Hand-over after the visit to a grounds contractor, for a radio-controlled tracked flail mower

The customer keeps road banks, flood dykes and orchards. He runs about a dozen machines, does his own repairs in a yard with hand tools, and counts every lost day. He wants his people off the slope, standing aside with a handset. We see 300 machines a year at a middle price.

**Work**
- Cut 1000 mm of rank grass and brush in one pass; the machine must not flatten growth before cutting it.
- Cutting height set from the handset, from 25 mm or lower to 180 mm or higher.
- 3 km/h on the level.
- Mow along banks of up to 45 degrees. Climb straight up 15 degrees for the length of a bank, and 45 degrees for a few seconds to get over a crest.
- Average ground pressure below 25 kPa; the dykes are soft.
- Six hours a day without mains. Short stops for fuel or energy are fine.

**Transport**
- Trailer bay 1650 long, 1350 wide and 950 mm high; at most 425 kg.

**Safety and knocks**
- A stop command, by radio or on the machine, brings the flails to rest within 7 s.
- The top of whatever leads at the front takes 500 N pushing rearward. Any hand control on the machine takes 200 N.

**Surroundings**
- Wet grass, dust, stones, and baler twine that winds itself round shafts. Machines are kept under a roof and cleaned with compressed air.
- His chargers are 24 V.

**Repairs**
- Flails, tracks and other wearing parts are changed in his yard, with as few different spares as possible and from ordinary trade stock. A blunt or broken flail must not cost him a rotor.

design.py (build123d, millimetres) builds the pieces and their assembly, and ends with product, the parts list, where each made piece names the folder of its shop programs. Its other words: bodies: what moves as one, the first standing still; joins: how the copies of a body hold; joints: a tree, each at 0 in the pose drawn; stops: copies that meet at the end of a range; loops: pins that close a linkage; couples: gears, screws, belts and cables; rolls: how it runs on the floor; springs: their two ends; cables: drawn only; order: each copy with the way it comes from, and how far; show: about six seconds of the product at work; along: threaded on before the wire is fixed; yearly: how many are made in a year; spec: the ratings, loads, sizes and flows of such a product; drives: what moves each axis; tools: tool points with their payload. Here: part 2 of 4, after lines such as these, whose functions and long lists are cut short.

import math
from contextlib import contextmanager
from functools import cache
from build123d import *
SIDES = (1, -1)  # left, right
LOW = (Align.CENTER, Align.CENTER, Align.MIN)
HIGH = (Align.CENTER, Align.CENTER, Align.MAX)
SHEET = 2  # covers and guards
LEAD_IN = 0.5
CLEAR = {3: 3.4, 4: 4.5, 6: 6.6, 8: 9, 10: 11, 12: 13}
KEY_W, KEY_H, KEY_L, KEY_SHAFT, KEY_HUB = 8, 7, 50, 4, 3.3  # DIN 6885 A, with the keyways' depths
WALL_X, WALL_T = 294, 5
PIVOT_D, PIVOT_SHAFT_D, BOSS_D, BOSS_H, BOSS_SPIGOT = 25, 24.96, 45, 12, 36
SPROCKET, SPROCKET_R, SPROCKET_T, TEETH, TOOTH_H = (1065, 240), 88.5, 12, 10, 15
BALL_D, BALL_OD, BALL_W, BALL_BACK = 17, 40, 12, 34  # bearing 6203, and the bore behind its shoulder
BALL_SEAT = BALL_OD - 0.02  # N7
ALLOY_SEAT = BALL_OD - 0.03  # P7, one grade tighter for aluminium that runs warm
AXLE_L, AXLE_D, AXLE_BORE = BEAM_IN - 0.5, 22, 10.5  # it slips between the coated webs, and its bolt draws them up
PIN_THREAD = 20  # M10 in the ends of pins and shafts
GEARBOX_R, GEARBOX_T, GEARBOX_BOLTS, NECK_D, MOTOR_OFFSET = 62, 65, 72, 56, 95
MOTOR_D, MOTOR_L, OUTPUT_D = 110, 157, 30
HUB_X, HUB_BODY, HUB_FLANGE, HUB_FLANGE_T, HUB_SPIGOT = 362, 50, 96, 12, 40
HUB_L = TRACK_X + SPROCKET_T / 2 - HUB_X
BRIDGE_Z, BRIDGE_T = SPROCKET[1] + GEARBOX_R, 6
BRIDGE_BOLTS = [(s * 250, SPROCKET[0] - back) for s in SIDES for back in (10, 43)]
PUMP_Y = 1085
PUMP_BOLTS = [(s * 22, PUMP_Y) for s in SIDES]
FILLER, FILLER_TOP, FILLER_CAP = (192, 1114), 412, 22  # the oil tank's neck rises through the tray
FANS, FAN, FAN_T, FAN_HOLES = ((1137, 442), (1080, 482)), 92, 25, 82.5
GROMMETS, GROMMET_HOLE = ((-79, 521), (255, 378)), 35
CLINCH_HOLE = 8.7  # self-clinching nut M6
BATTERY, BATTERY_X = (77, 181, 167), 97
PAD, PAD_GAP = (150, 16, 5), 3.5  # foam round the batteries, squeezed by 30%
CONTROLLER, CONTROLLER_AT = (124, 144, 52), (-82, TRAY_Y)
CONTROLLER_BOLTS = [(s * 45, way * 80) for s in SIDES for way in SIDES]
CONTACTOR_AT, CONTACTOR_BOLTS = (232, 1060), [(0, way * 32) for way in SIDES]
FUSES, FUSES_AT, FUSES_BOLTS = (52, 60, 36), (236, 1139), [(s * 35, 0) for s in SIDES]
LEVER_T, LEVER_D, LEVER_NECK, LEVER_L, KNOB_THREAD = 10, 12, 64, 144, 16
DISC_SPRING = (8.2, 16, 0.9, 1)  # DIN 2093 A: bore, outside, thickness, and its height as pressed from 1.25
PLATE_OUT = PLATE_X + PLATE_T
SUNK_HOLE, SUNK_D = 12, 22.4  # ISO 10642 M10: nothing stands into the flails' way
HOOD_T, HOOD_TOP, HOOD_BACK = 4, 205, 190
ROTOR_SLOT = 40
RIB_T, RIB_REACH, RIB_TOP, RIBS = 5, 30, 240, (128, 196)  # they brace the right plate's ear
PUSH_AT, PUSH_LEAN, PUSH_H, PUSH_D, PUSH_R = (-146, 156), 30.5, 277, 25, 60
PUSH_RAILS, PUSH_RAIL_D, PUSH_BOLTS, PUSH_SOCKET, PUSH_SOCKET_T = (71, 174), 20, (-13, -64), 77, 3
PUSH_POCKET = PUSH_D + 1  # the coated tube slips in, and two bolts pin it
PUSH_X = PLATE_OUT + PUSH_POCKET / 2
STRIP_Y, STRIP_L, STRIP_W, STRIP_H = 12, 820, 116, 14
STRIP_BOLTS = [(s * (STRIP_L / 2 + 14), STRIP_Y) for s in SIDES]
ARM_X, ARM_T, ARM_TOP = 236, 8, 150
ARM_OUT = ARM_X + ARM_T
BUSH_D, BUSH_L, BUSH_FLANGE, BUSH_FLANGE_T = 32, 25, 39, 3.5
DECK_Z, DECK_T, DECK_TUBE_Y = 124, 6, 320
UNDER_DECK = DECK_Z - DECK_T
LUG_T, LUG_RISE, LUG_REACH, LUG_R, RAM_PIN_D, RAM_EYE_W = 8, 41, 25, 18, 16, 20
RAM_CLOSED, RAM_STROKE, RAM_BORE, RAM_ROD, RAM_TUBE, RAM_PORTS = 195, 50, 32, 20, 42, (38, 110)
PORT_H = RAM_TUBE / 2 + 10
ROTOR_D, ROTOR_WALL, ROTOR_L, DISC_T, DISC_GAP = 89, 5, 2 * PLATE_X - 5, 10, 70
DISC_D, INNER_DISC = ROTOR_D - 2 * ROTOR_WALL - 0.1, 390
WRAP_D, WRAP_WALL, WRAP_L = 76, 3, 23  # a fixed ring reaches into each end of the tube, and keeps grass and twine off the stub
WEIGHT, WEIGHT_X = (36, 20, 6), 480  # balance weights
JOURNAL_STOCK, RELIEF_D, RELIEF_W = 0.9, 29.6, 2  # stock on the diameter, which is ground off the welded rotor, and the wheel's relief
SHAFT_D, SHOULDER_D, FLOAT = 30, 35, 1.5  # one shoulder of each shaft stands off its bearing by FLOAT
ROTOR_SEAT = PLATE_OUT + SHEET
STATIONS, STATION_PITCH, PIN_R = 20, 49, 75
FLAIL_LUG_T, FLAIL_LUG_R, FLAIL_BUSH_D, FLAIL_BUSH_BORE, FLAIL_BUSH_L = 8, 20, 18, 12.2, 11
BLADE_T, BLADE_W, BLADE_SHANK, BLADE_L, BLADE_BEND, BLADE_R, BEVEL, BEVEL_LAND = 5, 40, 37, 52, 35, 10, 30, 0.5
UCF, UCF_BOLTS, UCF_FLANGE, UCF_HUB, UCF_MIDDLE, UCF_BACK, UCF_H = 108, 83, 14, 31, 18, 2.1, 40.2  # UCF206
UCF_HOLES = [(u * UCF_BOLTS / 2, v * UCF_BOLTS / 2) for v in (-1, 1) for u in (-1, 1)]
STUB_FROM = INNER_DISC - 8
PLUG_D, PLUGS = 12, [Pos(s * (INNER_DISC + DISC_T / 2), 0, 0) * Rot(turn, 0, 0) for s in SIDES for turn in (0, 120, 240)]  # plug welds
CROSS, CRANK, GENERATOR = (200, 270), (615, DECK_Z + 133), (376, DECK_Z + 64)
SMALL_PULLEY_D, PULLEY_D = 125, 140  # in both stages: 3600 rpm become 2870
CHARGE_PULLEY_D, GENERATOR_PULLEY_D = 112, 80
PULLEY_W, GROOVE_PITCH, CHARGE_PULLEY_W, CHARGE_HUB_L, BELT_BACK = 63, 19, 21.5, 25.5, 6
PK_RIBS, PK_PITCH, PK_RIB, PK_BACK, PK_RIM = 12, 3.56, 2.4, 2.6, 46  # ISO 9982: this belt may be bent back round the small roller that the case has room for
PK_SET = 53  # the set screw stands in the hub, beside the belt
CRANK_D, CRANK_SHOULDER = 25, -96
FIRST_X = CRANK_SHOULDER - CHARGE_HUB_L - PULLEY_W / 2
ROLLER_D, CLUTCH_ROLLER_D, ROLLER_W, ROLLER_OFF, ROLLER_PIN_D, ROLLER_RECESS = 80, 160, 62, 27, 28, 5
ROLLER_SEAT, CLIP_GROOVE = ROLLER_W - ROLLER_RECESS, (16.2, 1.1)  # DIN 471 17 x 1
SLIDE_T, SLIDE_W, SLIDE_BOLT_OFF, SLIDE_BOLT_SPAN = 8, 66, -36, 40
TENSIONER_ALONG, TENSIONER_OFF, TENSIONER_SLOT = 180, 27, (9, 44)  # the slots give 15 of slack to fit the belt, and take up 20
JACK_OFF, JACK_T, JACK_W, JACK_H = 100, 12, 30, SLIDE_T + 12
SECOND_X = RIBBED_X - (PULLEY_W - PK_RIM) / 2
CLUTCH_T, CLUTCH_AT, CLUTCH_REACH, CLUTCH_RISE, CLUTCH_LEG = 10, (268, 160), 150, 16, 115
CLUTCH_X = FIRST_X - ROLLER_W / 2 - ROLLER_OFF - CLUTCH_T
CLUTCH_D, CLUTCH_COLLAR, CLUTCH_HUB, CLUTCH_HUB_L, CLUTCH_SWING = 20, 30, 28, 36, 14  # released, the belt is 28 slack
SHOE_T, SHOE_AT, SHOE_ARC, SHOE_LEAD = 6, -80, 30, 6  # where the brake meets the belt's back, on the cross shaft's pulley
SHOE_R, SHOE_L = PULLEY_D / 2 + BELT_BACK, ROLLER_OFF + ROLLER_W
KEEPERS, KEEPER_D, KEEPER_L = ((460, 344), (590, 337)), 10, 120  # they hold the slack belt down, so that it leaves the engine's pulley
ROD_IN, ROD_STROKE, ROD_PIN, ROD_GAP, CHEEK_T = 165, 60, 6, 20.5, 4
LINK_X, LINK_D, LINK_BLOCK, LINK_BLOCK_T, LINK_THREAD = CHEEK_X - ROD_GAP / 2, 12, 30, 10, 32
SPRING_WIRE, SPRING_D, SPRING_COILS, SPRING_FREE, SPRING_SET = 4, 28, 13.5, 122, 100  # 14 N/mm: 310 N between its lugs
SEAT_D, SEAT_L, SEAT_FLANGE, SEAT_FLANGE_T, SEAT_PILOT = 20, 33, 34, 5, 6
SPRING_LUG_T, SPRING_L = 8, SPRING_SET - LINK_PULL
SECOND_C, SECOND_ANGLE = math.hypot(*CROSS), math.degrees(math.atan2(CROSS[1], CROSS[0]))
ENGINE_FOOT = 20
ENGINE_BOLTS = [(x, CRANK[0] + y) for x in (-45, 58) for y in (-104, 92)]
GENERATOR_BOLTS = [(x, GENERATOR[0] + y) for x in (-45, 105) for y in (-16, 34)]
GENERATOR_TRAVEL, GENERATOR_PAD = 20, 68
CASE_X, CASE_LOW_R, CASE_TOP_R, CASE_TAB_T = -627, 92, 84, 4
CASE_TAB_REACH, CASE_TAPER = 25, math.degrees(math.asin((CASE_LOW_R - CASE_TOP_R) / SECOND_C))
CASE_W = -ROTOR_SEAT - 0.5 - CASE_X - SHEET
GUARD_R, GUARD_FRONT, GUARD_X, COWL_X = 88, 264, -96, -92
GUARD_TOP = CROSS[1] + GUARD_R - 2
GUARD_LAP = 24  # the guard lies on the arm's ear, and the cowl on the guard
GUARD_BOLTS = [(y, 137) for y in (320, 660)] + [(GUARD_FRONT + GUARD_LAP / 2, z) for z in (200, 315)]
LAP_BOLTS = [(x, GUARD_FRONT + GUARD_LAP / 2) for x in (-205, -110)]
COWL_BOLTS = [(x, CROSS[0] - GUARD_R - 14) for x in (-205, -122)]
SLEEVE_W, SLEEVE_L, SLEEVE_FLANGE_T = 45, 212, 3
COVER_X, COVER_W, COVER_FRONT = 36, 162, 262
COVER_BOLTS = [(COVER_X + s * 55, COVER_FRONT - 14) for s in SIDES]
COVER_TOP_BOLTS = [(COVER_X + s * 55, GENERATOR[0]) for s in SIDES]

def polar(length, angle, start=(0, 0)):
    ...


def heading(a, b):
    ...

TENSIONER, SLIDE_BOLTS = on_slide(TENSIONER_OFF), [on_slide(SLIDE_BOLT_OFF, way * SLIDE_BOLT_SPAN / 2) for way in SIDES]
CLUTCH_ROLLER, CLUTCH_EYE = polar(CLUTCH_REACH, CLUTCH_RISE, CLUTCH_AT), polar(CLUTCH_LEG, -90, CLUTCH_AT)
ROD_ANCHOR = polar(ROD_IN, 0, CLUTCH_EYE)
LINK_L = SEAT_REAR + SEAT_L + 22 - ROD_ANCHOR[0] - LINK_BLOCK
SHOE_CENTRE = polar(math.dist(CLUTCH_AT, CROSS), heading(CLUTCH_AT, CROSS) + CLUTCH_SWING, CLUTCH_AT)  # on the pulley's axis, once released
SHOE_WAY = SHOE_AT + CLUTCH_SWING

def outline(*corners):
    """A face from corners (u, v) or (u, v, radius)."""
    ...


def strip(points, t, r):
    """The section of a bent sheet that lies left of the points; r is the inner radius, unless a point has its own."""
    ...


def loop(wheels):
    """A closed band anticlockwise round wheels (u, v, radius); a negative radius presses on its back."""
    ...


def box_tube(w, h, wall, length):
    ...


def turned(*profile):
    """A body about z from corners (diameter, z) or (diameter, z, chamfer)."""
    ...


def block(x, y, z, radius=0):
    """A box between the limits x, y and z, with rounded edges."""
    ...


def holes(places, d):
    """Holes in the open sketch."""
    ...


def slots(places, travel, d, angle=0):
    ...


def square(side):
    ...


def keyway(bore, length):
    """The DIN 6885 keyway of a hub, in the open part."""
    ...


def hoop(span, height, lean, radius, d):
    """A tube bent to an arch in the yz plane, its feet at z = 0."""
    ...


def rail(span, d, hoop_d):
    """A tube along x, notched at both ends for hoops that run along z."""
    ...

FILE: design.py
def make_push_socket():
    half, out = PUSH_POCKET / 2 + PUSH_SOCKET_T, PUSH_POCKET + PUSH_SOCKET_T
    with BuildPart() as socket:
        with BuildSketch():
            add(strip([(0, -half), (out, -half), (out, half), (0, half)], PUSH_SOCKET_T, PUSH_SOCKET_T))
        extrude(amount=-PUSH_SOCKET)
        with BuildSketch(Plane.YZ.offset(out)):
            with Locations(*[(0, along) for along in PUSH_BOLTS]):
                Circle(CLEAR[6] / 2)
        extrude(amount=-PUSH_SOCKET_T, mode=Mode.SUBTRACT)
    return socket.part


def make_push_hoop():
    with BuildPart() as tube:
        add(hoop(2 * PUSH_X, PUSH_H + PUSH_SOCKET, 0, PUSH_R, PUSH_D))
        with BuildSketch(Plane.XZ):
            with Locations(*[(0, PUSH_SOCKET + along) for along in PUSH_BOLTS]):
                Circle(CLEAR[6] / 2)
        extrude(amount=PUSH_X + PUSH_D, both=True, mode=Mode.SUBTRACT)
    return tube.part


def make_push_rail():
    return rail(2 * PUSH_X, PUSH_RAIL_D, PUSH_D)


def make_top_strip():
    half, end = STRIP_W / 2, STRIP_L / 2
    with BuildPart() as cover:
        with BuildSketch(Plane.YZ):
            add(strip([(half, 0), (half, STRIP_H), (-half, STRIP_H), (-half, 0)], SHEET, SHEET))
        extrude(amount=end - 2 * STRIP_H, both=True)
        with BuildSketch(Plane.XZ):  # a foot at each end
            add(strip([(end - 3 * STRIP_H, STRIP_H - SHEET), (end - STRIP_H - 4, STRIP_H - SHEET), (end - 2, 0), (end + 25, 0)], SHEET, SHEET))
            mirror(about=Plane.YZ)
        extrude(amount=half - 8, both=True)
        with BuildSketch():
            with Locations(*[(x, 0) for x, _ in STRIP_BOLTS]):
                Circle(CLEAR[6] / 2)
        extrude(amount=SHEET, mode=Mode.SUBTRACT)
    return cover.part


def make_slot_cover():
    """It lies between the side plate and the rotor's bearing."""
    half, wide = ROTOR_SLOT / 2 + 3, UCF / 2
    with BuildPart() as cover:
        with BuildSketch(Plane.YZ):
            add(outline((-wide, wide, 12), (-wide, -wide, 12), (-half, -wide, 3), (-half, -149, 3), (half, -149, 3), (half, -wide, 3), (wide, -wide, 12), (wide, wide, 12)))
            holes([(0, 0)], ROTOR_SLOT)
            holes(UCF_HOLES, CLEAR[10])
        extrude(amount=SHEET / 2, both=True)
    return cover.part


def make_wrap_guard():
    return make_ring(WRAP_D - 2 * WRAP_WALL, WRAP_D, WRAP_L)


# ---------------------------------------------------------------- rotor


def make_rotor_tube():
    with BuildPart() as tube:
        with BuildSketch(Plane.YZ):
            Circle(ROTOR_D / 2)
            Circle(ROTOR_D / 2 - ROTOR_WALL, mode=Mode.SUBTRACT)
        extrude(amount=ROTOR_L / 2, both=True)
        with Locations(*PLUGS):
            Cylinder(PLUG_D / 2, ROTOR_D, align=LOW, mode=Mode.SUBTRACT)
    return tube.part


def make_rotor_disc():
    return turned((SHOULDER_D + 0.05, 0, LEAD_IN), (DISC_D, 0, 1), (DISC_D, DISC_T, 1), (SHOULDER_D + 0.05, DISC_T, LEAD_IN))


def make_balance_weight():
    with BuildPart() as weight:
        Box(*WEIGHT, align=LOW)
    return weight.part


def key_seat(d, z):
    """A DIN 6885 keyway in a shaft along z, in the open part."""
    with BuildSketch(Plane((d / 2 - KEY_SHAFT, 0, z), x_dir=(0, 0, 1), z_dir=(1, 0, 0))) as seat:
        SlotOverall(KEY_L, KEY_W)
    extrude(seat.sketch, amount=KEY_SHAFT + 1, mode=Mode.SUBTRACT)


FREE_JOURNAL, DRIVE_JOURNAL = (ROTOR_SEAT + UCF_BACK - FLOAT, ROTOR_SEAT + UCF_H + 2), (ROTOR_SEAT + UCF_BACK, PULLEY_W / 2 - SECOND_X)


def stub(shoulder, end, stock=0):
    """z is the distance from the rotor's middle."""
    d, seat = SHAFT_D + stock, shoulder + RELIEF_W
    return turned((0, STUB_FROM), (SHOULDER_D, STUB_FROM, 1), (SHOULDER_D, shoulder), (RELIEF_D, shoulder), (RELIEF_D, seat), (d, seat), (d, end, 1 + stock / 2), (0, end))


def make_free_stub():
    return stub(*FREE_JOURNAL)


def make_drive_stub():
    with BuildPart() as shaft:
        add(stub(*DRIVE_JOURNAL))
        key_seat(SHAFT_D, -SECOND_X)
    return shaft.part


def make_flail_lug():
    with BuildPart() as lug:
        with BuildSketch(Plane.YZ):
            Rectangle(2 * FLAIL_LUG_R, PIN_R, align=(Align.CENTER, Align.MIN))
            with Locations((0, PIN_R)):
                Circle(FLAIL_LUG_R)
            holes([(0, 0)], ROTOR_D)
            holes([(0, PIN_R)], 12.3)
        extrude(amount=FLAIL_LUG_T / 2, both=True)
    return lug.part


def make_flail_bush():
    end = FLAIL_BUSH_L / 2
    return turned((FLAIL_BUSH_BORE, -end), (FLAIL_BUSH_D, -end, LEAD_IN), (FLAIL_BUSH_D, end, LEAD_IN), (FLAIL_BUSH_BORE, end))


BLADE_EYE = Plane(Rot(0, BLADE_BEND, 0) * Pos(-BLADE_SHANK, 0, 0))
BLADE_EDGE = [(8, -BLADE_W / 2 - 9), (20, -BLADE_W / 2), (BLADE_L + 3, -BLADE_W / 2)]  # the bevel runs out before the bend


def blade_blank():
    heel = polar(BLADE_SHANK, 180 - BLADE_BEND)
    with BuildPart() as blank:
        with BuildSketch(Plane.XZ):
            add(strip([heel, (0, 0), (BLADE_L, 0)], BLADE_T, BLADE_R))
        extrude(amount=BLADE_W / 2, both=True)
        with BuildSketch(BLADE_EYE):
            Circle(BLADE_W / 2)
        extrude(amount=BLADE_T)
        with BuildSketch(BLADE_EYE):
            Circle(FLAIL_BUSH_D / 2 + 0.3)
        extrude(amount=BLADE_T, mode=Mode.SUBTRACT)
    return blank.part


def make_blade():
    """Both long edges are ground, so that a worn blade can be turned round."""
    with BuildPart() as bevel:
        with Locations((BLADE_EDGE[0][0], 0, 0)):
            Box(BLADE_L, BLADE_W, BLADE_T + 1, align=(Align.MIN, Align.MAX, Align.MIN))
        for a, b in zip(BLADE_EDGE, BLADE_EDGE[1:]):
            split(bisect_by=Plane(Pos(*a, BEVEL_LAND) * Rot(0, 0, heading(a, b)) * Rot(BEVEL, 0, 0)))
        mirror(about=Plane.XZ)
    with BuildPart() as blade:
        add(blade_blank())
        add(bevel.part, mode=Mode.SUBTRACT)
    return blade.part


# ---------------------------------------------------------------- belt drives


def make_cross_shaft():
    """z is the distance to the right of the machine's middle."""
    start, end, inner, outer = -FIRST_X - PULLEY_W / 2, PULLEY_W / 2 - SECOND_X, ARM_OUT + UCF_H, PLATE_OUT + UCF_BACK - FLOAT
    with BuildPart() as shaft:
        add(turned((0, start), (SHAFT_D, start, 1), (SHAFT_D, inner), (SHOULDER_D, inner), (SHOULDER_D, outer), (SHAFT_D, outer), (SHAFT_D, end, 1), (0, end)))
        for x in (FIRST_X, SECOND_X):
            key_seat(SHAFT_D, -x)
    return shaft.part


def roller_body(d, seat):
    outer = ROLLER_SEAT - BALL_W
    return turned((seat, 0, LEAD_IN), (d, 0, 1), (d, ROLLER_W, 1), (seat, ROLLER_W, LEAD_IN), (seat, outer),
                  (BALL_BACK, outer), (BALL_BACK, BALL_W), (seat, BALL_W))


def make_roller():
    return roller_body(ROLLER_D, BALL_SEAT)


LIGHTENING_D, LIGHTENING = 25, [polar(55, 36 * k) for k in range(10)]


def make_clutch_roller():
    with BuildPart() as roller:
        add(roller_body(CLUTCH_ROLLER_D, ALLOY_SEAT))
        with Locations(*[(*at, ROLLER_W) for at in LIGHTENING]):
            Hole(LIGHTENING_D / 2)
    return roller.part


def slide_blank():
    """Origin under the roller's pin; x points out toward the jack screw."""
    near, far = [SLIDE_BOLT_OFF - off for off in TENSIONER_SLOT]
    with BuildPart() as plate:
        with BuildSketch():
            add(outline((far - 11, -SLIDE_W / 2, 8), (22, -SLIDE_W / 2, 8), (22, SLIDE_W / 2, 8), (far - 11, SLIDE_W / 2, 8)))
            slots([((near + far) / 2, way * SLIDE_BOLT_SPAN / 2) for way in SIDES], near - far, CLEAR[10])
        extrude(amount=SLIDE_T)
    return plate.part


def make_tension_slide():
    with BuildPart() as plate:
        add(slide_blank())
        with Locations(Plane((0, 0, 0), z_dir=(0, 0, -1))):
            CounterSinkHole(SUNK_HOLE / 2, SUNK_D / 2, counter_sink_angle=90)
    return plate.part


def make_jack_lug():
    with BuildPart() as lug:
        with BuildSketch(Plane.YZ):
            add(outline((-JACK_W / 2, 0), (JACK_W / 2, 0), (JACK_W / 2, JACK_H + 14, 8), (-JACK_W / 2, JACK_H + 14, 8)))
            holes([(0, JACK_H)], 12)
        extrude(amount=JACK_T)
    return lug.part


def make_roller_pin():
    clip, end, (groove, wide) = ROLLER_OFF + ROLLER_SEAT, ROLLER_OFF + ROLLER_W - 0.5, CLIP_GROOVE
    return turned((0, PIN_THREAD), (10, PIN_THREAD), (10, 0), (ROLLER_PIN_D, 0, LEAD_IN), (ROLLER_PIN_D, ROLLER_OFF - 3), (AXLE_D, ROLLER_OFF - 3), (AXLE_D, ROLLER_OFF),
                  (BALL_D, ROLLER_OFF), (BALL_D, clip), (groove, clip), (groove, clip + wide), (BALL_D, clip + wide), (BALL_D, end, 1), (0, end))


CLUTCH_BOSS = (*CLUTCH_AT, CLUTCH_HUB / 2 + 8)


def make_clutch_arm():
    with BuildPart() as arm:
        with BuildSketch(Plane.YZ):
            add(Face(loop([CLUTCH_BOSS, (*CLUTCH_ROLLER, 16)])))
            add(Face(loop([CLUTCH_BOSS, (*CLUTCH_EYE, 10)])))
            add(Face(loop([CLUTCH_BOSS, *[(*polar(SHOE_R + SHOE_T / 2, SHOE_WAY + way * SHOE_ARC / 2, SHOE_CENTRE), 9) for way in SIDES]])))
            holes([CLUTCH_AT], CLUTCH_HUB + 0.3)
            holes([CLUTCH_ROLLER], CLEAR[10])
            holes([CLUTCH_EYE], 5)
        extrude(amount=CLUTCH_T)
    return arm.part


def make_clutch_cheek():
    """With the arm's leg it makes a fork for the actuator's eye."""
    with BuildPart() as cheek:
        with BuildSketch(Plane.YZ):
            add(Face(loop([CLUTCH_BOSS, (*CLUTCH_EYE, 10)])))
            holes([CLUTCH_AT], CLUTCH_HUB + 0.3)
            holes([CLUTCH_EYE], ROD_PIN + 0.3)
        extrude(amount=CHEEK_T)
    return cheek.part


def make_clutch_hub():
    return turned((CLUTCH_D, 0, LEAD_IN), (CLUTCH_HUB, 0, LEAD_IN), (CLUTCH_HUB, CLUTCH_HUB_L, LEAD_IN), (CLUTCH_D, CLUTCH_HUB_L, LEAD_IN))


def make_clutch_sleeve():
    collar, d = ARM_X + CLUTCH_X, CLUTCH_D - 0.1
    end = collar + CLUTCH_HUB_L + 0.5
    return turned((10.5, 0), (CLUTCH_COLLAR, 0, LEAD_IN), (CLUTCH_COLLAR, collar), (d, collar), (d, end, LEAD_IN), (10.5, end))


def make_brake_shoe():
    """Drawn under the pulley's axis."""
    half = SHOE_ARC / 2
    ends = [polar(SHOE_LEAD, 90 - way * (90 - half), polar(SHOE_R, way * half - 90)) for way in SIDES]
    with BuildPart() as shoe:
        with BuildSketch(Plane.YZ):
            add(strip([ends[0], (0, -SHOE_R / math.cos(math.radians(half))), ends[1]], SHOE_T, SHOE_R))
        extrude(amount=SHOE_L)
    return shoe.part


def rod_anchor(hole, t):
    """A cheek of the fork that holds the actuator's rear eye."""
    end = LINK_BLOCK + LINK_BLOCK_T - 4
    with BuildPart() as anchor:
        with BuildSketch(Plane.YZ):
            add(outline((-10, -11, 8), (end, -11), (end, 11), (-10, 11, 8)))
            holes([(0, 0)], hole)
        extrude(amount=t)
    return anchor.part


def make_rod_anchor():
    return rod_anchor(5, CLUTCH_T)


def make_anchor_cheek():
    return rod_anchor(ROD_PIN + 0.3, CHEEK_T)


def make_rod_block():
    with BuildPart() as plate:
        with BuildSketch():
            Rectangle(ROD_GAP, 28)
            holes([(0, 0)], LINK_D + 0.3)
        extrude(amount=LINK_BLOCK_T)
    return plate.part


def make_spring_rod():
    with BuildPart() as rod:
        Cylinder(LINK_D / 2, LINK_L, align=LOW)
    return rod.part


def make_spring_lug():
    """It is welded into the corner between deck and right arm."""
    arm, top, low = -ARM_X - LINK_X, UNDER_DECK - ROD_ANCHOR[1], -22
    with BuildPart() as lug:
        with BuildSketch():
            add(outline((arm, low, 10), (22, low, 14), (44, top), (arm + 7, top), (arm, top - 7)))
            holes([(0, 0)], SEAT_D + 0.5)
        extrude(amount=SPRING_LUG_T)
    return lug.part


def make_spring_seat():
    """Its spigot slides in a lug, and its pilot centres the spring."""
    bore, pilot, top = LINK_D + 0.2, SPRING_D - 2 * SPRING_WIRE - 0.5, SEAT_FLANGE_T + SEAT_PILOT
    return turned((bore, -SEAT_L), (SEAT_D, -SEAT_L, LEAD_IN), (SEAT_D, 0), (SEAT_FLANGE, 0), (SEAT_FLANGE, SEAT_FLANGE_T), (pilot, SEAT_FLANGE_T), (pilot, top, LEAD_IN), (bore, top))


def make_clutch_spring():
    return make_ring(SPRING_D - 2 * SPRING_WIRE, SPRING_D, SPRING_L)


def make_belt_keeper():
    with BuildPart() as keeper:
        Cylinder(KEEPER_D / 2, KEEPER_L, align=LOW)
    return keeper.part


# ---------------------------------------------------------------- guards


def rosette(centre, petals, reach):
    with BuildSketch(mode=Mode.PRIVATE) as flower:
        Circle(9)
        with PolarLocations(0, petals):
            add(Face(loop([(reach - 22, 0, 3.5), (reach, 0, 7)])))
    return Pos(*centre) * flower.sketch


def make_case_face():
    """Drawn along the belt, from the rotor's axis."""
    with BuildPart() as face:
        with BuildSketch(Plane.YZ):
            add(Face(loop([(0, 0, CASE_LOW_R), (SECOND_C, 0, CASE_TOP_R)])))
            for k in range(3):
                add(rosette((k * SECOND_C / 2, 0), 6, 51), mode=Mode.SUBTRACT)
        extrude(amount=SHEET)
    return face.part


def make_case_band():
    """Its ends meet on the rear flank."""
    low, top = CASE_LOW_R - 1, CASE_TOP_R - 1
    with BuildPart() as band:
        with BuildSketch(Plane.YZ):
            add(Face(loop([(0, 0, low), (SECOND_C, 0, top)])))
            add(Face(loop([(0, 0, low - SHEET), (SECOND_C, 0, top - SHEET)])), mode=Mode.SUBTRACT)
            with Locations((0.75 * SECOND_C, -top)):
                Rectangle(1, 30, rotation=CASE_TAPER, mode=Mode.SUBTRACT)
        extrude(amount=CASE_W)
        with BuildSketch(Plane.YZ.offset(CASE_W)):  # the jack screw passes here
            with Locations((TENSIONER_ALONG, -top)):
                Rectangle(15, 30, rotation=CASE_TAPER)
        extrude(amount=-JACK_H - 5, mode=Mode.SUBTRACT)
    return band.part


def make_case_tab():
    with BuildPart() as tab:
        with BuildSketch(Plane.YZ):
            add(outline((-18, -CASE_TAB_REACH), (18, -CASE_TAB_REACH), (14, 14, 8), (-14, 14, 8)))
            holes([(0, 0)], CLEAR[8])
        extrude(amount=CASE_TAB_T)
    return tab.part


def make_guard_side():
    rear, step_y, step_z = CRANK[0] + GUARD_R, CLUTCH_AT[0] + 15, CLUTCH_AT[1] + 15  # the step clears the clutch's pivot bolt
    with BuildPart() as side:
        with BuildSketch(Plane.YZ):
            add(outline((GUARD_FRONT, step_z), (step_y, step_z, 6), (step_y, DECK_Z), (rear + 1, DECK_Z, 5), (rear + 1, GUARD_TOP + 1, GUARD_R + 1), (GUARD_FRONT, GUARD_TOP + 1)))
            for z, angle in ((CRANK[1] + 24, 45), (CRANK[1] - 28, -45)):
                slots([(340 + 38 * k, z) for k in range(6)], 44, 11, angle)
            add(rosette(CRANK, 6, 51), mode=Mode.SUBTRACT)
            holes(GUARD_BOLTS, CLEAR[6])
        extrude(amount=-SHEET)
    return side.part


def make_guard_band():
    rear = CRANK[0] + GUARD_R
    with BuildPart() as band:
        with BuildSketch(Plane.YZ):
            add(strip([(rear, ARM_TOP + 3), (rear, GUARD_TOP), (GUARD_FRONT, GUARD_TOP)], SHEET, GUARD_R - SHEET))
        extrude(amount=ARM_OUT + GUARD_X)
        with BuildSketch(Plane.XY.offset(GUARD_TOP)):
            with Locations(*[(x + ARM_OUT, y) for x, y in LAP_BOLTS]):
                Circle(CLINCH_HOLE / 2)
        extrude(amount=-SHEET, mode=Mode.SUBTRACT)
    return band.part


def make_cowl_band():
    front, top = CROSS[0] - GUARD_R, CROSS[1] + GUARD_R
    with BuildPart() as band:
        with BuildSketch(Plane.YZ.offset(COWL_X)):
            add(strip([(front - 25, HOOD_TOP), (front + SHEET, HOOD_TOP), (front + SHEET, top - SHEET, GUARD_R - SHEET), (GUARD_FRONT + GUARD_LAP, top - SHEET)], SHEET, SHEET))
        extrude(amount=1 - ARM_X - COWL_X)
        for z, places in ((HOOD_TOP, COWL_BOLTS), (GUARD_TOP, LAP_BOLTS)):
            with BuildSketch(Plane.XY.offset(z)):
                with Locations(*places):
                    Circle(CLEAR[6] / 2)
            extrude(amount=SHEET, mode=Mode.SUBTRACT)
    return band.part


def make_cowl_side():
    front, rear, top = CROSS[0] - GUARD_R - 1, CROSS[0] + GUARD_R, CROSS[1] + GUARD_R + 1
    with BuildPart() as side:
        with BuildSketch(Plane.YZ):
            add(outline((front, HOOD_TOP + 2), (rear, HOOD_TOP + 2, 10), (rear, top, 24), (front, top, GUARD_R + 1)))
            holes([CROSS], 24)
        extrude(amount=SHEET)
    return side.part


def make_shaft_sleeve():
    return box_tube(SLEEVE_W, SLEEVE_W, SHEET, SLEEVE_L)


def make_sleeve_flange():
    with BuildPart() as flange:
        with BuildSketch(Plane.YZ):
            RectangleRounded(UCF + 2, UCF + 2, 12)
            holes([(0, 0)], ROTOR_SLOT)
            holes(UCF_HOLES, CLEAR[10])
            with Locations((RIBS[1] - CROSS[0], RIB_TOP + 2 - CROSS[1])):
                Rectangle(RIB_T + 12, UCF, align=(Align.CENTER, Align.MAX), mode=Mode.SUBTRACT)
        extrude(amount=SLEEVE_FLANGE_T)
    return flange.part


def make_generator_cover():
    top = GENERATOR[1] + GENERATOR_PAD
    with BuildPart() as cover:
        with BuildSketch(Plane.YZ.offset(COVER_X)):
            add(strip([(COVER_FRONT - 25, DECK_Z), (COVER_FRONT + SHEET, DECK_Z), (COVER_FRONT + SHEET, top - 52), (COVER_FRONT + 60, top), (GENERATOR[0] + 30, top)], SHEET, SHEET))
        extrude(amount=COVER_W / 2, both=True)
        with BuildSketch(Plane.XY.offset(DECK_Z)):
            with Locations(*COVER_BOLTS):
                Circle(CLEAR[6] / 2)
        extrude(amount=SHEET, mode=Mode.SUBTRACT)
        with BuildSketch(Plane.XY.offset(top)):
            with Locations(*COVER_TOP_BOLTS):
                SlotCenterToCenter(GENERATOR_TRAVEL, CLEAR[6], rotation=90)
        extrude(amount=SHEET, mode=Mode.SUBTRACT)
    return cover.part


# ---------------------------------------------------------------- standard parts

FLANGE_HEADS = {6: (10, 6.6, 14.2), 8: (13, 8.1, 18), 10: (15, 9.2, 22.3), 12: (16, 11.5, 26.6)}  # DIN 6921: flats, height, flange
NUTS = {6: (10, 5.2, 7), 8: (13, 6.8, 9.2), 10: (16, 8.4, 11.4), 12: (18, 10.8, 14.4)}  # ISO 7040: flats, hexagon, height


def hexagon(flats, height):
    with BuildPart() as head:
        with BuildSketch():
            RegularPolygon(flats / 2, 6, major_radius=False)
        extrude(amount=height)
        add(turned((0, 0), (1.3 * flats, 0), (1.3 * flats, height - 0.1 * flats), (0.95 * flats, height), (0, height)), mode=Mode.INTERSECT)
    return head.part


@cache
def make_flange_bolt(d, length):
    flats, height, flange = FLANGE_HEADS[d]
    with BuildPart() as bolt:
        add(turned((0, -length), (d, -length, 0.6), (d, 0), (flange, 0), (flange, 0.15 * d), (flats - 1, 0.3 * d), (0, 0.3 * d)))
        add(hexagon(flats, height))
    return bolt.part


def make_hex_bolt(length, flats=18, height=7.5):
    """M12; the usual head is that of ISO 4017."""
    with BuildPart() as bolt:
        add(turned((0, -length), (12, -length, 0.6), (12, 0), (0, 0)))
        add(hexagon(flats, height))
    return bolt.part


@cache
def make_lock_nut(d):
    flats, low, height = NUTS[d]
    with BuildPart() as nut:
        add(hexagon(flats, low))
        with Locations((0, 0, low)):
            Cone(0.47 * flats, 0.4 * flats, height - low, align=LOW)
        Hole(d / 2)
    return nut.part


def make_jam_nut():
    with BuildPart() as nut:
        add(hexagon(18, 10.8))
        Hole(6)
    return nut.part


def make_pan_screw(d, length):
    head, height = {3: (5.6, 2.4), 4: (8, 3.1)}[d]
    with BuildPart() as screw:
        add(turned((0, -length), (d, -length, 0.4), (d, 0), (head, 0), (head, height, height / 2), (0, height)))
        with Locations((0, 0, height)), PolarLocations(0, 2, angular_range=180):
            Box(0.5 * head, 0.2 * d, height, mode=Mode.SUBTRACT)
    return screw.part


@cache
def make_sunk_screw(length):
    """ISO 10642, M10."""
    with BuildPart() as screw:
        add(turned((0, -length), (10, -length, 1), (10, 5 - SUNK_D / 2), (SUNK_D, 0), (0, 0)))
        with BuildSketch():
            RegularPolygon(3, 6, major_radius=False)
        extrude(amount=-4.4, mode=Mode.SUBTRACT)
    return screw.part


def make_set_screw(d, length):
    with BuildPart() as screw:
        add(turned((0, -length), (d, -length, 0.6), (d, 0), (0, 0)))
        with BuildSketch():
            RegularPolygon(d / 4, 6, major_radius=False)
        extrude(amount=-0.4 * length, mode=Mode.SUBTRACT)
    return screw.part


def make_shoulder_screw():
    with BuildPart() as screw:
        add(turned((0, -9.5), (5, -9.5, 0.5), (5, 0), (ROD_PIN, 0), (ROD_PIN, 25), (10, 25), (10, 29.5, 0.6), (0, 29.5)))
        with BuildSketch(Plane.XY.offset(29.5)):
            RegularPolygon(1.5, 6, major_radius=False)
        extrude(amount=-2.5, mode=Mode.SUBTRACT)
    return screw.part


def make_ring(bore, d, height):
    """Washers, sleeves, standoffs and the rings of ball bearings."""
    return turned((bore, 0), (d, 0), (d, height), (bore, height))


def make_disc_spring():
    bore, d, t, height = DISC_SPRING
    return turned((d, 0), (d, t), (bore, height), (bore, height - t))


def make_clinch_nut():
    return turned((6, -0.9), (CLINCH_HOLE, -0.9), (CLINCH_HOLE, 0), (11, 0), (11, 4), (6, 4))


def make_circlip(d):
    inner = d / 2 - 0.4
    with BuildPart() as clip:
        with BuildSketch():
            with Locations((0, 0.45)):
                Circle(inner + 1.8)
            with Locations((0, -inner - 1)):
                RectangleRounded(10, 5, 1)
            holes([(0, 0)], 2 * inner)
            holes([(s * 3.3, -inner - 1.4) for s in SIDES], 1.7)
            Rectangle(3.3, d, align=(Align.CENTER, Align.MAX), mode=Mode.SUBTRACT)
        extrude(amount=1)
    return clip.part


def make_key():
    with BuildPart() as key:
        with BuildSketch():
            SlotOverall(KEY_L, KEY_W)
        extrude(amount=KEY_H)
    return key.part


def make_pivot_bush():
    low = BUSH_FLANGE_T - BUSH_L
    return turned((PIVOT_D, low, 0.6), (BUSH_D, low, 0.6), (BUSH_D, 0), (BUSH_FLANGE, 0), (BUSH_FLANGE, BUSH_FLANGE_T), (PIVOT_D, BUSH_FLANGE_T, 0.6))


CAP_RIM = [(66, UCF_HUB), (66, UCF_HUB - 1.5), (67, UCF_HUB - 1.5), (66, UCF_HUB - 3)]  # the bead that snaps into the housing


def make_bearing_housing():
    with BuildPart() as housing:
        with BuildSketch():
            RectangleRounded(UCF, UCF, (UCF - UCF_BOLTS) / 2)
            holes(UCF_HOLES, 12)
        extrude(amount=UCF_FLANGE)
        with Locations((0, 0, UCF_FLANGE)):
            Cone(39.5, 36.8, UCF_HUB - UCF_FLANGE, align=LOW)
        with Locations(Pos(0, 0, 23.5) * Rot(0, 90, 0)):  # grease nipple
            Cylinder(3.5, 44, align=LOW)
            Cylinder(2.2, 48, align=LOW)
        with Locations((0, 0, UCF_MIDDLE)):
            Sphere(31.05, mode=Mode.SUBTRACT)
        Cylinder(45, 0.7 * UCF_FLANGE, mode=Mode.SUBTRACT)
        add(turned((0, UCF_HUB), *CAP_RIM, (0, CAP_RIM[-1][1])), mode=Mode.SUBTRACT)
    return housing.part


def make_bearing_outer():
    with BuildPart() as ring:
        with Locations((0, 0, UCF_MIDDLE)):
            Sphere(31)
            Cylinder(40, 19, mode=Mode.INTERSECT)
        Hole(19.9)
    return ring.part


GRUBS = [Pos(0, 0, UCF_H - 5) * Rot(0, 0, turn) * Rot(0, 90, 0) for turn in (-60, 60)]


def make_bearing_inner():
    with BuildPart() as ring:
        add(turned((SHAFT_D, UCF_BACK), (39.7, UCF_BACK, 0.6), (39.7, UCF_H, 0.6), (SHAFT_D, UCF_H)))
        with Locations(*GRUBS):
            Cylinder(3, UCF_HUB, align=LOW, mode=Mode.SUBTRACT)
    return ring.part


def make_bearing_cap():
    return turned((63, UCF_HUB - 3), *CAP_RIM[::-1], (68, UCF_HUB), (62, 62, 3), (0, 62), (0, 60), (57, 60))


def groove(d, z, width, depth):
    """The corners of a V groove of 34 degrees in a rim of diameter d."""
    low = width / 2 - depth * math.tan(math.radians(17))
    return [(d, z - width / 2), (d - 2 * depth, z - low), (d - 2 * depth, z + low), (d, z + width / 2)]


def triple_pulley(pitch_d, bore):
    d = pitch_d + 7
    grooves = [c for k in (-1, 0, 1) for c in groove(d, PULLEY_W / 2 + k * GROOVE_PITCH, 16.3, 17)]
    dish = [(d - 48, PULLEY_W), (d - 52, PULLEY_W - 20), (bore + 26, PULLEY_W - 20), (bore + 24, PULLEY_W)]
    with BuildPart() as pulley:
        add(turned((bore, 0, LEAD_IN), *[(w, PULLEY_W - z) for w, z in dish[::-1]], (d, 0), *grooves, (d, PULLEY_W), *dish, (bore, PULLEY_W, LEAD_IN)))
        keyway(bore, PULLEY_W)
    return pulley.part


def make_pulley():
    with BuildPart() as pulley:
        add(triple_pulley(PULLEY_D, SHAFT_D))
        with Locations(Pos(0, 0, PULLEY_W / 2) * Rot(0, 90, 0)):  # for the set screw on the key
            Cylinder(4, PULLEY_D, align=LOW, mode=Mode.SUBTRACT)
    return pulley.part


def make_engine_pulley():
    return triple_pulley(SMALL_PULLEY_D, CRANK_D)


def pk_ribs(depth):
    """The corners (in from the rim, across) of the belt's ribs or the pulley's grooves, with flanks of 40 degrees."""
    top = PK_PITCH / 2 - 0.25
    low = top - depth * math.tan(math.radians(20))
    return [(inset, (k - (PK_RIBS - 1) / 2) * PK_PITCH + across) for k in range(PK_RIBS) for inset, across in ((0, -top), (depth, -low), (depth, low), (0, top))]

def ribbed_pulley(d):
    grooves = [(d - 2 * inset, PK_RIM / 2 + across) for inset, across in pk_ribs(PK_RIB + 0.9)]
    hub, web = SHAFT_D + 26, 14
    with BuildPart() as pulley:
        add(turned((SHAFT_D, 0, LEAD_IN), (hub, 0), (hub + 2, web), (d - 26, web), (d - 24, 0), (d, 0), *grooves, (d, PK_RIM), (d - 24, PK_RIM), (d - 26, PK_RIM - web),
                   (hub + 2, PK_RIM - web), (hub, PULLEY_W), (SHAFT_D, PULLEY_W, LEAD_IN)))
        keyway(SHAFT_D, PULLEY_W)
        with Locations(Pos(0, 0, PK_SET) * Rot(0, 90, 0)):
            Cylinder(4, hub, align=LOW, mode=Mode.SUBTRACT)
    return pulley.part


def make_cross_pulley():
    return ribbed_pulley(SMALL_PULLEY_D)


def make_rotor_pulley():
    return ribbed_pulley(PULLEY_D)


def single_rim(pitch_d):
    d = pitch_d + 5.5
    return [(d, 0), *groove(d, CHARGE_PULLEY_W / 2, 12.7, 13), (d, CHARGE_PULLEY_W)]


def make_charge_pulley():
    with BuildPart() as pulley:
        add(turned((CRANK_D, 0, LEAD_IN), *single_rim(CHARGE_PULLEY_D), (50, CHARGE_PULLEY_W), (50, CHARGE_HUB_L), (CRANK_D, CHARGE_HUB_L, LEAD_IN)))
        keyway(CRANK_D, CHARGE_HUB_L)
    return pulley.part


def belt(wheels, section):
    """section: corners (out from the pitch line, across)."""
    path = Plane.YZ * loop(wheels)
    run = path.edges().filter_by(GeomType.LINE)[0]
    with BuildPart() as band:
        with BuildSketch(Plane(run @ 0, x_dir=(run % 0).cross(Vector(1, 0, 0)), z_dir=run % 0)):
            Polygon(*section, align=None)
        sweep(path=path)
    return band.part


def rib(middle, top, width, height):
    low = width / 2 - height * math.tan(math.radians(17))
    return [(top, middle - width / 2), (top - height, middle - low), (top - height, middle + low), (top, middle + width / 2)]


def make_first_belt():
    ribs = [c for k in (-1, 0, 1) for c in rib(k * GROOVE_PITCH, 4, 16.6, 11)]
    wheels = [(*CROSS, PULLEY_D / 2), (*CLUTCH_ROLLER, -CLUTCH_ROLLER_D / 2 - BELT_BACK), (*CRANK, SMALL_PULLEY_D / 2)]
    return belt(wheels, [(BELT_BACK, ribs[0][1]), *ribs, (BELT_BACK, ribs[-1][1])])


def make_second_belt():
    ribs, half = [(-inset, across) for inset, across in pk_ribs(PK_RIB)], PK_RIBS * PK_PITCH / 2
    wheels = [(0, 0, PULLEY_D / 2), (*TENSIONER, -ROLLER_D / 2 - PK_BACK), (*CROSS, SMALL_PULLEY_D / 2)]
    return belt(wheels, [(PK_BACK, -half), (0, -half), *ribs, (0, half), (PK_BACK, half)])


def make_charge_belt():
    return belt([(*GENERATOR, GENERATOR_PULLEY_D / 2), (*CRANK, CHARGE_PULLEY_D / 2)], rib(0, 2.75, 12.7, 10))


def make_grommet():
    return turned((28, 2.2), (42, 2.2, 0.8), (42, 0), (GROMMET_HOLE, 0), (GROMMET_HOLE, -SHEET), (42, -SHEET), (42, -SHEET - 2.2, 0.8), (28, -SHEET - 2.2))


def make_cable_clip():
    with BuildPart() as clip:
        with BuildSketch(Plane.YZ):
            with Locations((-20, 11)):
                Circle(11)
            with Locations((-20, 0)):
                Rectangle(28, 2, align=Align.MIN)
            holes([(-20, 11)], 18)
        extrude(amount=7, both=True)
        Hole(CLEAR[6] / 2, 3)
    return clip.part


def make_wire_nipple():
    return turned((0, 1), (11, 1), (11, 0), (8, 0), (8, -19, 0.5), (0, -19))


def make_knob():
    with BuildPart() as knob:
        Cone(10, 14, 44, align=LOW)
        fillet(knob.edges().sort_by(Axis.Z)[-1], 7)
        Cylinder(LEVER_D / 2, KNOB_THREAD + 3, align=LOW, mode=Mode.SUBTRACT)
    return knob.part


# ---------------------------------------------------------------- engine: x as in the machine, origin under the crankshaft

CRANK_Z = CRANK[1] - DECK_Z
CYLINDER = Plane(Pos(25, 0, CRANK_Z) * Rot(67, 0, 0))  # z runs up the bore
SHROUD_X, RECOIL_X, TANK_LOW, SEAM_Z, SILENCER_LOW = 95, 195, 292, 351, 306


@cache
def make_crankcase():
    with BuildPart() as case:
        with BuildSketch(Plane.YZ.offset(-84)):
            add(outline((-92, 14, 8), (100, 14, 8), (108, 190, 40), (50, 240, 40), (-70, 240, 40), (-105, 150, 30)))
        extrude(amount=84 + SHROUD_X)
        add(block((-70, 83), (-120, 108), (0, ENGINE_FOOT)))
        with BuildSketch(Plane.YZ.offset(-90)):
            with Locations((0, CRANK_Z)):
                Circle(55)
                with PolarLocations(88, 7, 10):  # bolts of the side cover
                    RegularPolygon(7, 6)
        extrude(amount=6)
        with BuildSketch(CYLINDER):
            RectangleRounded(104, 84, 20)
        extrude(amount=256)
        for k in range(12):  # cooling fins
            with BuildSketch(CYLINDER.offset(115 + 12 * k)):
                RectangleRounded(136, 112, 14)
            extrude(amount=4)
        for x in (-60, 60):  # posts of the tank
            add(block((x - 12, x + 12), (10, 50), (225, TANK_LOW)))
        with BuildSketch(Plane.YZ.offset(-30)):  # starter motor
            with Locations((122, 205)):
                Circle(34)
        extrude(amount=30 + SHROUD_X)
        with BuildSketch(Plane.YZ.offset(-90)):
            with Locations((0, CRANK_Z)):
                Circle(SHOULDER_D / 2 + 0.05)
        extrude(amount=150, mode=Mode.SUBTRACT)
        with Locations(*[(x, y - CRANK[0], 0) for x, y in ENGINE_BOLTS]):
            Cylinder(CLEAR[10] / 2, ENGINE_FOOT, align=LOW, mode=Mode.SUBTRACT)
        with BuildSketch(Plane.XY.offset(ENGINE_FOOT)):  # room for the nuts
            with Locations(*[(x, y - CRANK[0] + math.copysign(10, y - CRANK[0])) for x, y in ENGINE_BOLTS]):
                RectangleRounded(50, 52, 12)
        extrude(amount=32, mode=Mode.SUBTRACT)
    return case.part


def make_rocker_cover():
    with BuildPart() as cover:
        with BuildSketch(CYLINDER.offset(256)):
            RectangleRounded(122, 98, 18)
        extrude(amount=4)
        with BuildSketch(CYLINDER.offset(260)):
            RectangleRounded(112, 88, 14)
        with BuildSketch(CYLINDER.offset(286)):
            RectangleRounded(98, 70, 10)
        loft()
        with BuildSketch(CYLINDER.offset(260)):
            with GridLocations(108, 84, 2, 2):
                RegularPolygon(5, 6)
        extrude(amount=7)
    return cover.part


def make_crankshaft():
    """z is the distance to the right of the machine's middle."""
    end = PULLEY_W / 2 - FIRST_X - 0.5
    with BuildPart() as shaft:
        add(turned((0, -59), (SHOULDER_D, -59), (SHOULDER_D, -CRANK_SHOULDER), (CRANK_D, -CRANK_SHOULDER), (CRANK_D, end, 1), (10, end), (10, end - 26), (0, end - 26)))
        key_seat(CRANK_D, KEY_L / 2 + 5 - CRANK_SHOULDER)
    return shaft.part


@cache
def make_shroud():
    with BuildPart() as shroud:
        with BuildSketch(Plane.YZ.offset(SHROUD_X)):
            add(Face(loop([(-125, 160, 42), (0, CRANK_Z, 127)])))
        extrude(amount=RECOIL_X - SHROUD_X)
        fillet(shroud.edges().group_by(Axis.X)[-1], 22)
        add(block((110, 185), (100, 165), (160, 268), 8))  # switch and regulator box
        with Locations(Pos(RECOIL_X, 0, CRANK_Z) * Rot(0, 90, 0)):  # recoil starter
            add(turned((0, 0), (200, 0), (200, 6), (192, 6), (172, 62, 12), (0, 62)))
        with BuildSketch(Plane.YZ.offset(RECOIL_X + 16).shift_origin((RECOIL_X + 16, 0, CRANK_Z))):
            with PolarLocations(94, 28):
                Rectangle(16, 9)
        extrude(amount=32, mode=Mode.SUBTRACT)
        with BuildSketch(Plane.YZ.offset(RECOIL_X + 62).shift_origin((RECOIL_X + 62, 0, CRANK_Z))):
            with GridLocations(0, 15, 1, 5):
                Rectangle(160, 7)
            with GridLocations(13, 120, 7, 2):
                Rectangle(6, 28)
            Circle(70, mode=Mode.INTERSECT)
            RectangleRounded(70, 84, 14, mode=Mode.SUBTRACT)
        extrude(amount=-4, mode=Mode.SUBTRACT)
        with BuildSketch(Plane.YZ.offset(RECOIL_X - 4).shift_origin((RECOIL_X - 4, 0, CRANK_Z))):  # its feet and bolts
            with PolarLocations(107, 3, 60):
                Circle(9)
        extrude(amount=8)
        with BuildSketch(Plane.YZ.offset(RECOIL_X).shift_origin((RECOIL_X, 0, CRANK_Z))):
            with PolarLocations(107, 3, 60):
                RegularPolygon(5.5, 6)
        extrude(amount=9)
        with BuildSketch(Plane(Pos(SHROUD_X + 10, -149, 123) * Rot(125, 0, 0))):  # the shroud's own bolt
            RegularPolygon(5.5, 6)
        extrude(amount=7, both=True)
        with Locations(Pos(RECOIL_X + 26, 0, CRANK_Z) * Rot(-58, 0, 0)):  # pull handle
            add(block((-9, 9), (-9, 9), (80, 165), 4))
            add(block((-11, 11), (-44, 22), (158, 182), 8))
    return shroud.part


def make_fuel_tank():
    with BuildPart() as tank:
        for z, inset in ((TANK_LOW, 16), (TANK_LOW + 12, 6), (SEAM_Z, 0), (408, 3), (424, 18)):
            with BuildSketch(Plane((43, 14, z))):
                RectangleRounded(320 - 2 * inset, 248 - 2 * inset, 34 - inset)
        loft(ruled=True)
        with BuildSketch(Plane((43, 14, SEAM_Z - 1.5))):
            RectangleRounded(332, 260, 38)
        extrude(amount=3)
        with BuildSketch(Plane((10, 14, 424))):  # stiffening panel in the top
            RectangleRounded(170, 170, 24)
        extrude(amount=4, taper=50)
        with Locations((135, -40, 424)):  # breather valve
            Cylinder(17, 7, align=LOW)
            Cylinder(9, 16, align=LOW)
        with BuildSketch(Plane.YZ.offset(-100)):  # sump
            add(outline((100, 300), (-40, 300), (-10, 246, 10), (42, 246, 10)))
        extrude(amount=26)
        with BuildSketch(Plane.XY.offset(TANK_LOW)):  # nuts of its studs
            with Locations((174, 108), (-88, -77)):
                RegularPolygon(7.5, 6)
        extrude(amount=-10)
        with Locations((143, 84, 424)):  # filler cap
            Cylinder(30, 14, align=LOW)
        with BuildSketch(Plane((143, 84, 436))):
            Circle(42)
            with PolarLocations(46, 10):
                Circle(7, mode=Mode.SUBTRACT)
        extrude(amount=20)
    return tank.part


def make_silencer():
    front, rear, right, left, outlet = -282, -122, -125, 45, (-45, 375)
    section = outline((front, SILENCER_LOW, 10), (rear, SILENCER_LOW, 10), (rear, 424, 14), ((front + rear) / 2, 442, 200), (front, 424, 14))
    with BuildPart() as silencer:
        with BuildSketch(Plane.YZ.offset(right)):
            add(section)
        extrude(amount=left - right)
        fillet(silencer.edges().group_by(Axis.X)[0] + silencer.edges().group_by(Axis.X)[-1], 7)
        with BuildSketch(Plane.YZ.offset(right + 12)):  # seam of the shield's end cap
            add(offset(section, 2, mode=Mode.PRIVATE))
            add(offset(section, -1, mode=Mode.PRIVATE), mode=Mode.SUBTRACT)
        extrude(amount=1.5, mode=Mode.SUBTRACT)
        with BuildSketch(Plane.XZ.offset(-front)):  # the shield stands back over the plug
            add(outline((left, 372), (18, 366, 6), (-4, SILENCER_LOW), (left, SILENCER_LOW)))
        extrude(amount=-16, mode=Mode.SUBTRACT)
        with Locations(*[Pos(left, -250, z) * Rot(0, 90, 0) for z in (341, 360)]):
            add(hexagon(10, 5))
        with BuildSketch(Plane.YZ.offset(right)):  # louvres of the heat shield
            with Locations(*[(y, SILENCER_LOW + z) for y in (-240, -164) for z in (16, 29, 42, 66, 79, 92, 105)]):
                SlotOverall(50, 6)
        extrude(amount=3, mode=Mode.SUBTRACT)
        with Locations(Pos(right, -202, 352) * Rot(0, -90, 0)):
            add(hexagon(12, 6))
        with BuildSketch(Plane.XZ.offset(-front)):
            with Locations(*[(x, SILENCER_LOW + z) for x in (-94, 10) for z in (74, 86, 98)], *[(x, SILENCER_LOW + z) for x in (-85, -25) for z in (16, 28)]):
                SlotOverall(32, 5)
        extrude(amount=-9, mode=Mode.SUBTRACT)
        with Locations(*[(right + 20 + 13 * k, y, 421) for k in range(11) for y in (front, rear)]):
            Box(6, 18, 14, mode=Mode.SUBTRACT)
        with Locations(Pos(outlet[0], front, outlet[1]) * Rot(90, 0, 0)):
            Cone(30, 26, 3, align=LOW)
            Cylinder(19, 7, align=LOW)
            Cylinder(15, 60, mode=Mode.SUBTRACT)
            with PolarLocations(22.5, 6):
                Cylinder(2, 8, mode=Mode.SUBTRACT)
        with BuildLine(Plane.XZ.offset(205)) as pipe:
            FilletPolyline((-66, SILENCER_LOW + 1), (-72, 235), (-43, 222), radius=22)
        with BuildSketch(Plane(pipe.wire() @ 0, z_dir=pipe.wire() % 0)):
            Circle(17)
        sweep(path=pipe.wire())
        add(make_crankcase(), mode=Mode.SUBTRACT)
    return silencer.part


def make_air_cleaner():
    with BuildPart() as cleaner:
        add(block((88, 232), (-232, -124), (314, 436), 12))
        with BuildSketch(Plane((160, -178, 333))):  # seam of the lid
            Rectangle(150, 114)
            RectangleRounded(142, 106, 11, mode=Mode.SUBTRACT)
        extrude(amount=1.5, mode=Mode.SUBTRACT)
        add(block((100, 224), (-266, -200), (314, 441), 14))
        add(block((112, 222), (-262, -186), (204, 330), 12))
        add(block((132, 192), (-271, -255), (316, 338), 3))  # latch
        add(block((93, 200), (-200, -168), (226, 300), 5))  # carburettor
        add(block((150, 214), (-190, -135), (286, 320), 5))
        for y, z in ((-182, 308), (-196, 256)):  # choke lever and fuel cock
            add(block((190, 236), (y - 7, y + 7), (z - 2, z + 2), 1.5))
        add(block((20, 100), (-205, -165), (294, 298), 1.5))  # governor's bracket, with its stop screws and the plug's cap
        with Locations((56, -190, 298), (76, -178, 298)):
            add(hexagon(10, 12))
        with Locations(Pos(34, -196, 296) * Rot(23, 0, 0)):
            Cylinder(9, 14, align=HIGH)
        with Locations(Pos(138, -208, 193) * Rot(0, 90, 0)):  # fuel filter
            Cylinder(12, 48, align=LOW)
        with Locations(*[Pos(222, -214, z) * Rot(0, 90, 0) for z in (224, 256)]):
            add(hexagon(10, 6))
        add([make_shroud(), make_crankcase()], mode=Mode.SUBTRACT)
    return cleaner.part


# ---------------------------------------------------------------- other bought units


def make_generator():
    """Origin on its axis, x as in the machine."""
    with BuildPart() as case:
        with Locations(Rot(0, 90, 0)):
            add(turned((20.1, -88), (110, -88, 4), (110, -70), (124, -70), (124, 122), (126, 122), (126, 157, 8), (0, 157), (0, 40), (20.1, 40)))
        add(block((-62, 122), (-34, 50), (DECK_Z - GENERATOR[1], DECK_Z - GENERATOR[1] + 22)))
        with Locations(*[(x, 0, GENERATOR_PAD) for x, _ in COVER_TOP_BOLTS]):  # bosses for the cover
            Cylinder(9, 14, align=HIGH)
            Cylinder(3, 12, align=HIGH, mode=Mode.SUBTRACT)
        with BuildSketch(Plane.YZ.offset(157)):
            with PolarLocations(33, 12):
                SlotOverall(34, 5)
        extrude(amount=-5, mode=Mode.SUBTRACT)
        with Locations(*[(x, y - GENERATOR[0], DECK_Z - GENERATOR[1]) for x, y in GENERATOR_BOLTS]):
            Cylinder(4, 18, align=LOW, mode=Mode.SUBTRACT)
    return case.part


def make_generator_rotor():
    return turned((0, CRANK_SHOULDER - 39.5), (20, CRANK_SHOULDER - 39.5), (20, 0), *single_rim(GENERATOR_PULLEY_D), (0, CHARGE_PULLEY_W))


def make_gearmotor():
    """z runs out along the output from the mounting face, x toward the motor."""
    with BuildPart() as unit:
        with BuildSketch():
            with Locations((MOTOR_OFFSET / 2, 0)):
                SlotCenterToCenter(MOTOR_OFFSET, 2 * GEARBOX_R)
        extrude(amount=-GEARBOX_T)
        add(turned((0, 0), (NECK_D, 0), (NECK_D, HUB_X - WALL_X - 4, 1), (0, HUB_X - WALL_X - 4)))
        with BuildSketch(Plane((MOTOR_OFFSET, 0, -GEARBOX_T))):
            Circle(MOTOR_D / 2)
            with PolarLocations(MOTOR_D / 2, 16):
                Rectangle(8, 9, mode=Mode.SUBTRACT)
        extrude(amount=38 - MOTOR_L)
        with Locations((MOTOR_OFFSET, 0, -GEARBOX_T - MOTOR_L)):  # brake and Hall sensors
            add(turned((0, 0), (96, 0, 4), (96, 38), (0, 38)))
            add(block((40, 60), (-12, 12), (14, 20), 2))  # hand release, reached from the engine bay
        with Locations((0, 0, -GEARBOX_T + 10)):
            Cylinder(SHOULDER_D / 2 + 0.05, 200, align=LOW, mode=Mode.SUBTRACT)
        with Locations(*square(GEARBOX_BOLTS)):
            Cylinder(5, 22, align=HIGH, mode=Mode.SUBTRACT)
        for a, b in GEARBOX_PADS:
            with Locations(Plane(a, z_dir=Vector(b) - Vector(a))):
                Cylinder(4, math.dist(a, b), align=LOW, mode=Mode.SUBTRACT)
    return unit.part


GEARBOX_PADS = [((SPROCKET[0] - y, s * GEARBOX_R, x - WALL_X), (SPROCKET[0] - y, s * (GEARBOX_R - 18), x - WALL_X)) for x, y in BRIDGE_BOLTS[:2] for s in SIDES]
OUTPUT_SEAT, OUTPUT_END = HUB_X - WALL_X, HUB_X - WALL_X + HUB_L - 0.5


def make_gearmotor_output():
    with BuildPart() as shaft:
        add(turned((0, 10.5 - GEARBOX_T), (SHOULDER_D, 10.5 - GEARBOX_T), (SHOULDER_D, OUTPUT_SEAT), (OUTPUT_D, OUTPUT_SEAT), (OUTPUT_D, OUTPUT_END, 1),
                   (12, OUTPUT_END), (12, OUTPUT_END - 26), (0, OUTPUT_END - 26)))
        key_seat(OUTPUT_D, OUTPUT_SEAT + HUB_L / 2)
    return shaft.part


def make_pump():
    """Origin on the mounting face of its valve block."""
    with BuildPart() as pump:
        add(block((-36, 36), (-45, 45), (-108, 0)))
        with Locations(Pos(0, 0, -58) * Rot(0, 90, 0)):
            add(turned((0, -170), (82, -170, 5), (82, 0), (88, 0), (88, 210, 6), (0, 210)))  # motor, tank
        with Locations((FILLER[0], FILLER[1] - PUMP_Y, FILLER_TOP - BRIDGE_Z)):  # neck, and cap with dipstick
            Cylinder(FILLER_CAP / 2 - 2, FILLER_TOP - BRIDGE_Z + 50, align=HIGH)
            Cylinder(FILLER_CAP / 2, 20, align=HIGH)
        with Locations(*[Pos(s * 18, 45, -40) * Rot(-90, 0, 0) for s in SIDES]):  # solenoid valves
            Cylinder(15, 36, align=LOW)
        with Locations(*[Pos(s * 16, -45, -90) * Rot(90, 0, 0) for s in SIDES]):  # hose ports
            add(hexagon(19, 16))
        with Locations(*[(x, 0, 0) for x, _ in PUMP_BOLTS]):
            Cylinder(4, 18, align=HIGH, mode=Mode.SUBTRACT)
    return pump.part


def ram_eye(z, way):
    with BuildPart() as eye:
        with BuildSketch(Plane.YZ):
            with Locations((0, z)):
                Circle(16)
            with Locations((0, z + way * 11)):
                Rectangle(26, 22)
            holes([(0, z)], RAM_PIN_D + 0.1)
        extrude(amount=RAM_EYE_W / 2, both=True)
    return eye.part


def make_ram_barrel():
    front = RAM_CLOSED - 32
    with BuildPart() as barrel:
        add(turned((0, 20), (RAM_TUBE, 20, 2), (RAM_TUBE, front, 2), (RAM_ROD + 0.1, front), (RAM_ROD + 0.1, 60 + RAM_STROKE), (RAM_BORE, 60 + RAM_STROKE), (RAM_BORE, 34), (0, 34)))
        add(ram_eye(0, 1))
        with Locations(*[Pos(0, PORT_H, z) * Rot(90, 0, 0) for z in RAM_PORTS]):  # hose ports, G 1/4
            Cylinder(10, PORT_H - RAM_BORE / 2 - 1, align=LOW)
    return barrel.part


def make_ram_rod():
    with BuildPart() as rod:
        add(turned((0, 34), (RAM_BORE - 0.1, 34), (RAM_BORE - 0.1, 60), (RAM_ROD, 60), (RAM_ROD, RAM_CLOSED - 20), (0, RAM_CLOSED - 20)))
        add(ram_eye(RAM_CLOSED, -1))
    return rod.part


def rod_eye(z, reach):
    with BuildPart() as eye:
        with BuildSketch(Plane.YZ):
            with Locations((0, z + reach / 2)):
                SlotCenterToCenter(abs(reach), 19.6, rotation=90)
            holes([(0, z)], ROD_PIN + 0.4)
        extrude(amount=9.8, both=True)
    return eye.part


def make_push_rod_case():
    with BuildPart() as case:
        with BuildSketch(Plane.XY.offset(14)):
            with Locations((19, 0)):
                SlotCenterToCenter(38, 44)
        extrude(amount=30)
        add(rod_eye(0, 16))
        add(turned((0, 44), (33, 44), (33, ROD_IN - 22), (19.9, ROD_IN - 22), (19.9, 45), (0, 45)))
        with Locations((38, 0, 44)):
            add(turned((0, 0), (38, 0), (38, 58, 3), (0, 58)))
    return case.part


def make_push_rod():
    with BuildPart() as rod:
        add(turned((0, 45), (19.6, 45), (19.6, ROD_IN - 10), (0, ROD_IN - 10)))
        add(rod_eye(ROD_IN, -8))
    return rod.part


TERMINALS = [(s * 22, 78) for s in SIDES]


def make_battery():
    with BuildPart() as battery:
        with BuildSketch():
            RectangleRounded(*BATTERY[:2], 4)
        extrude(amount=BATTERY[2])
        with Locations(*[(x, -y, BATTERY[2]) for x, y in TERMINALS]):
            add(hexagon(12, 8))
    return battery.part


def make_controller():
    with BuildPart() as case:
        with BuildSketch():
            RectangleRounded(CONTROLLER[0] - 10, 181, 5)
            holes(CONTROLLER_BOLTS, CLEAR[6])
        extrude(amount=3)
        with BuildSketch():
            RectangleRounded(*CONTROLLER[:2], 6)
        extrude(amount=CONTROLLER[2])
        with BuildSketch(Plane((0, 0, CONTROLLER[2]))):  # fan
            RectangleRounded(60, 60, 5)
            with PolarLocations(19, 8):
                Circle(6.5, mode=Mode.SUBTRACT)
        extrude(amount=8)
        with Locations((0, -58, CONTROLLER[2])), GridLocations(28, 0, 4, 1):  # left motor, plus, minus, right motor
            Box(22, 16, 12, align=LOW)
    return case.part


def make_receiver():
    with BuildPart() as case:
        Box(48, 28, 15, align=LOW)
    return case.part


def make_fuse_block():
    with BuildPart() as fuses:
        with BuildSketch():
            RectangleRounded(FUSES[0] + 34, 24, 5)
            holes(FUSES_BOLTS, CLEAR[6])
        extrude(amount=3)
        with BuildSketch():
            RectangleRounded(*FUSES[:2], 4)
        extrude(amount=FUSES[2])
    return fuses.part


def make_battery_pad():
    with BuildPart() as pad:
        Box(*PAD, align=LOW)
    return pad.part


def make_contactor():
    with BuildPart() as contactor:
        with BuildSketch():
            RectangleRounded(26, 84, 8)
            holes(CONTACTOR_BOLTS, CLEAR[6])
        extrude(amount=3)
        Cylinder(21, 50, align=LOW)
        with Locations((0, 0, 50)), GridLocations(22, 0, 2, 1):
            add(hexagon(10, 10))
    return contactor.part


def make_fan():
    with BuildPart() as fan:
        with BuildSketch():
            RectangleRounded(FAN, FAN, 5)
            holes([(0, 0)], FAN - 4)
            holes(square(FAN_HOLES), 4)
            Circle(18)
        extrude(amount=-FAN_T)
        with Locations((0, 0, -FAN_T / 2)), PolarLocations(31, 7):
            Box(29, 22, 1.5, rotation=(40, 0, 0))
    return fan.part
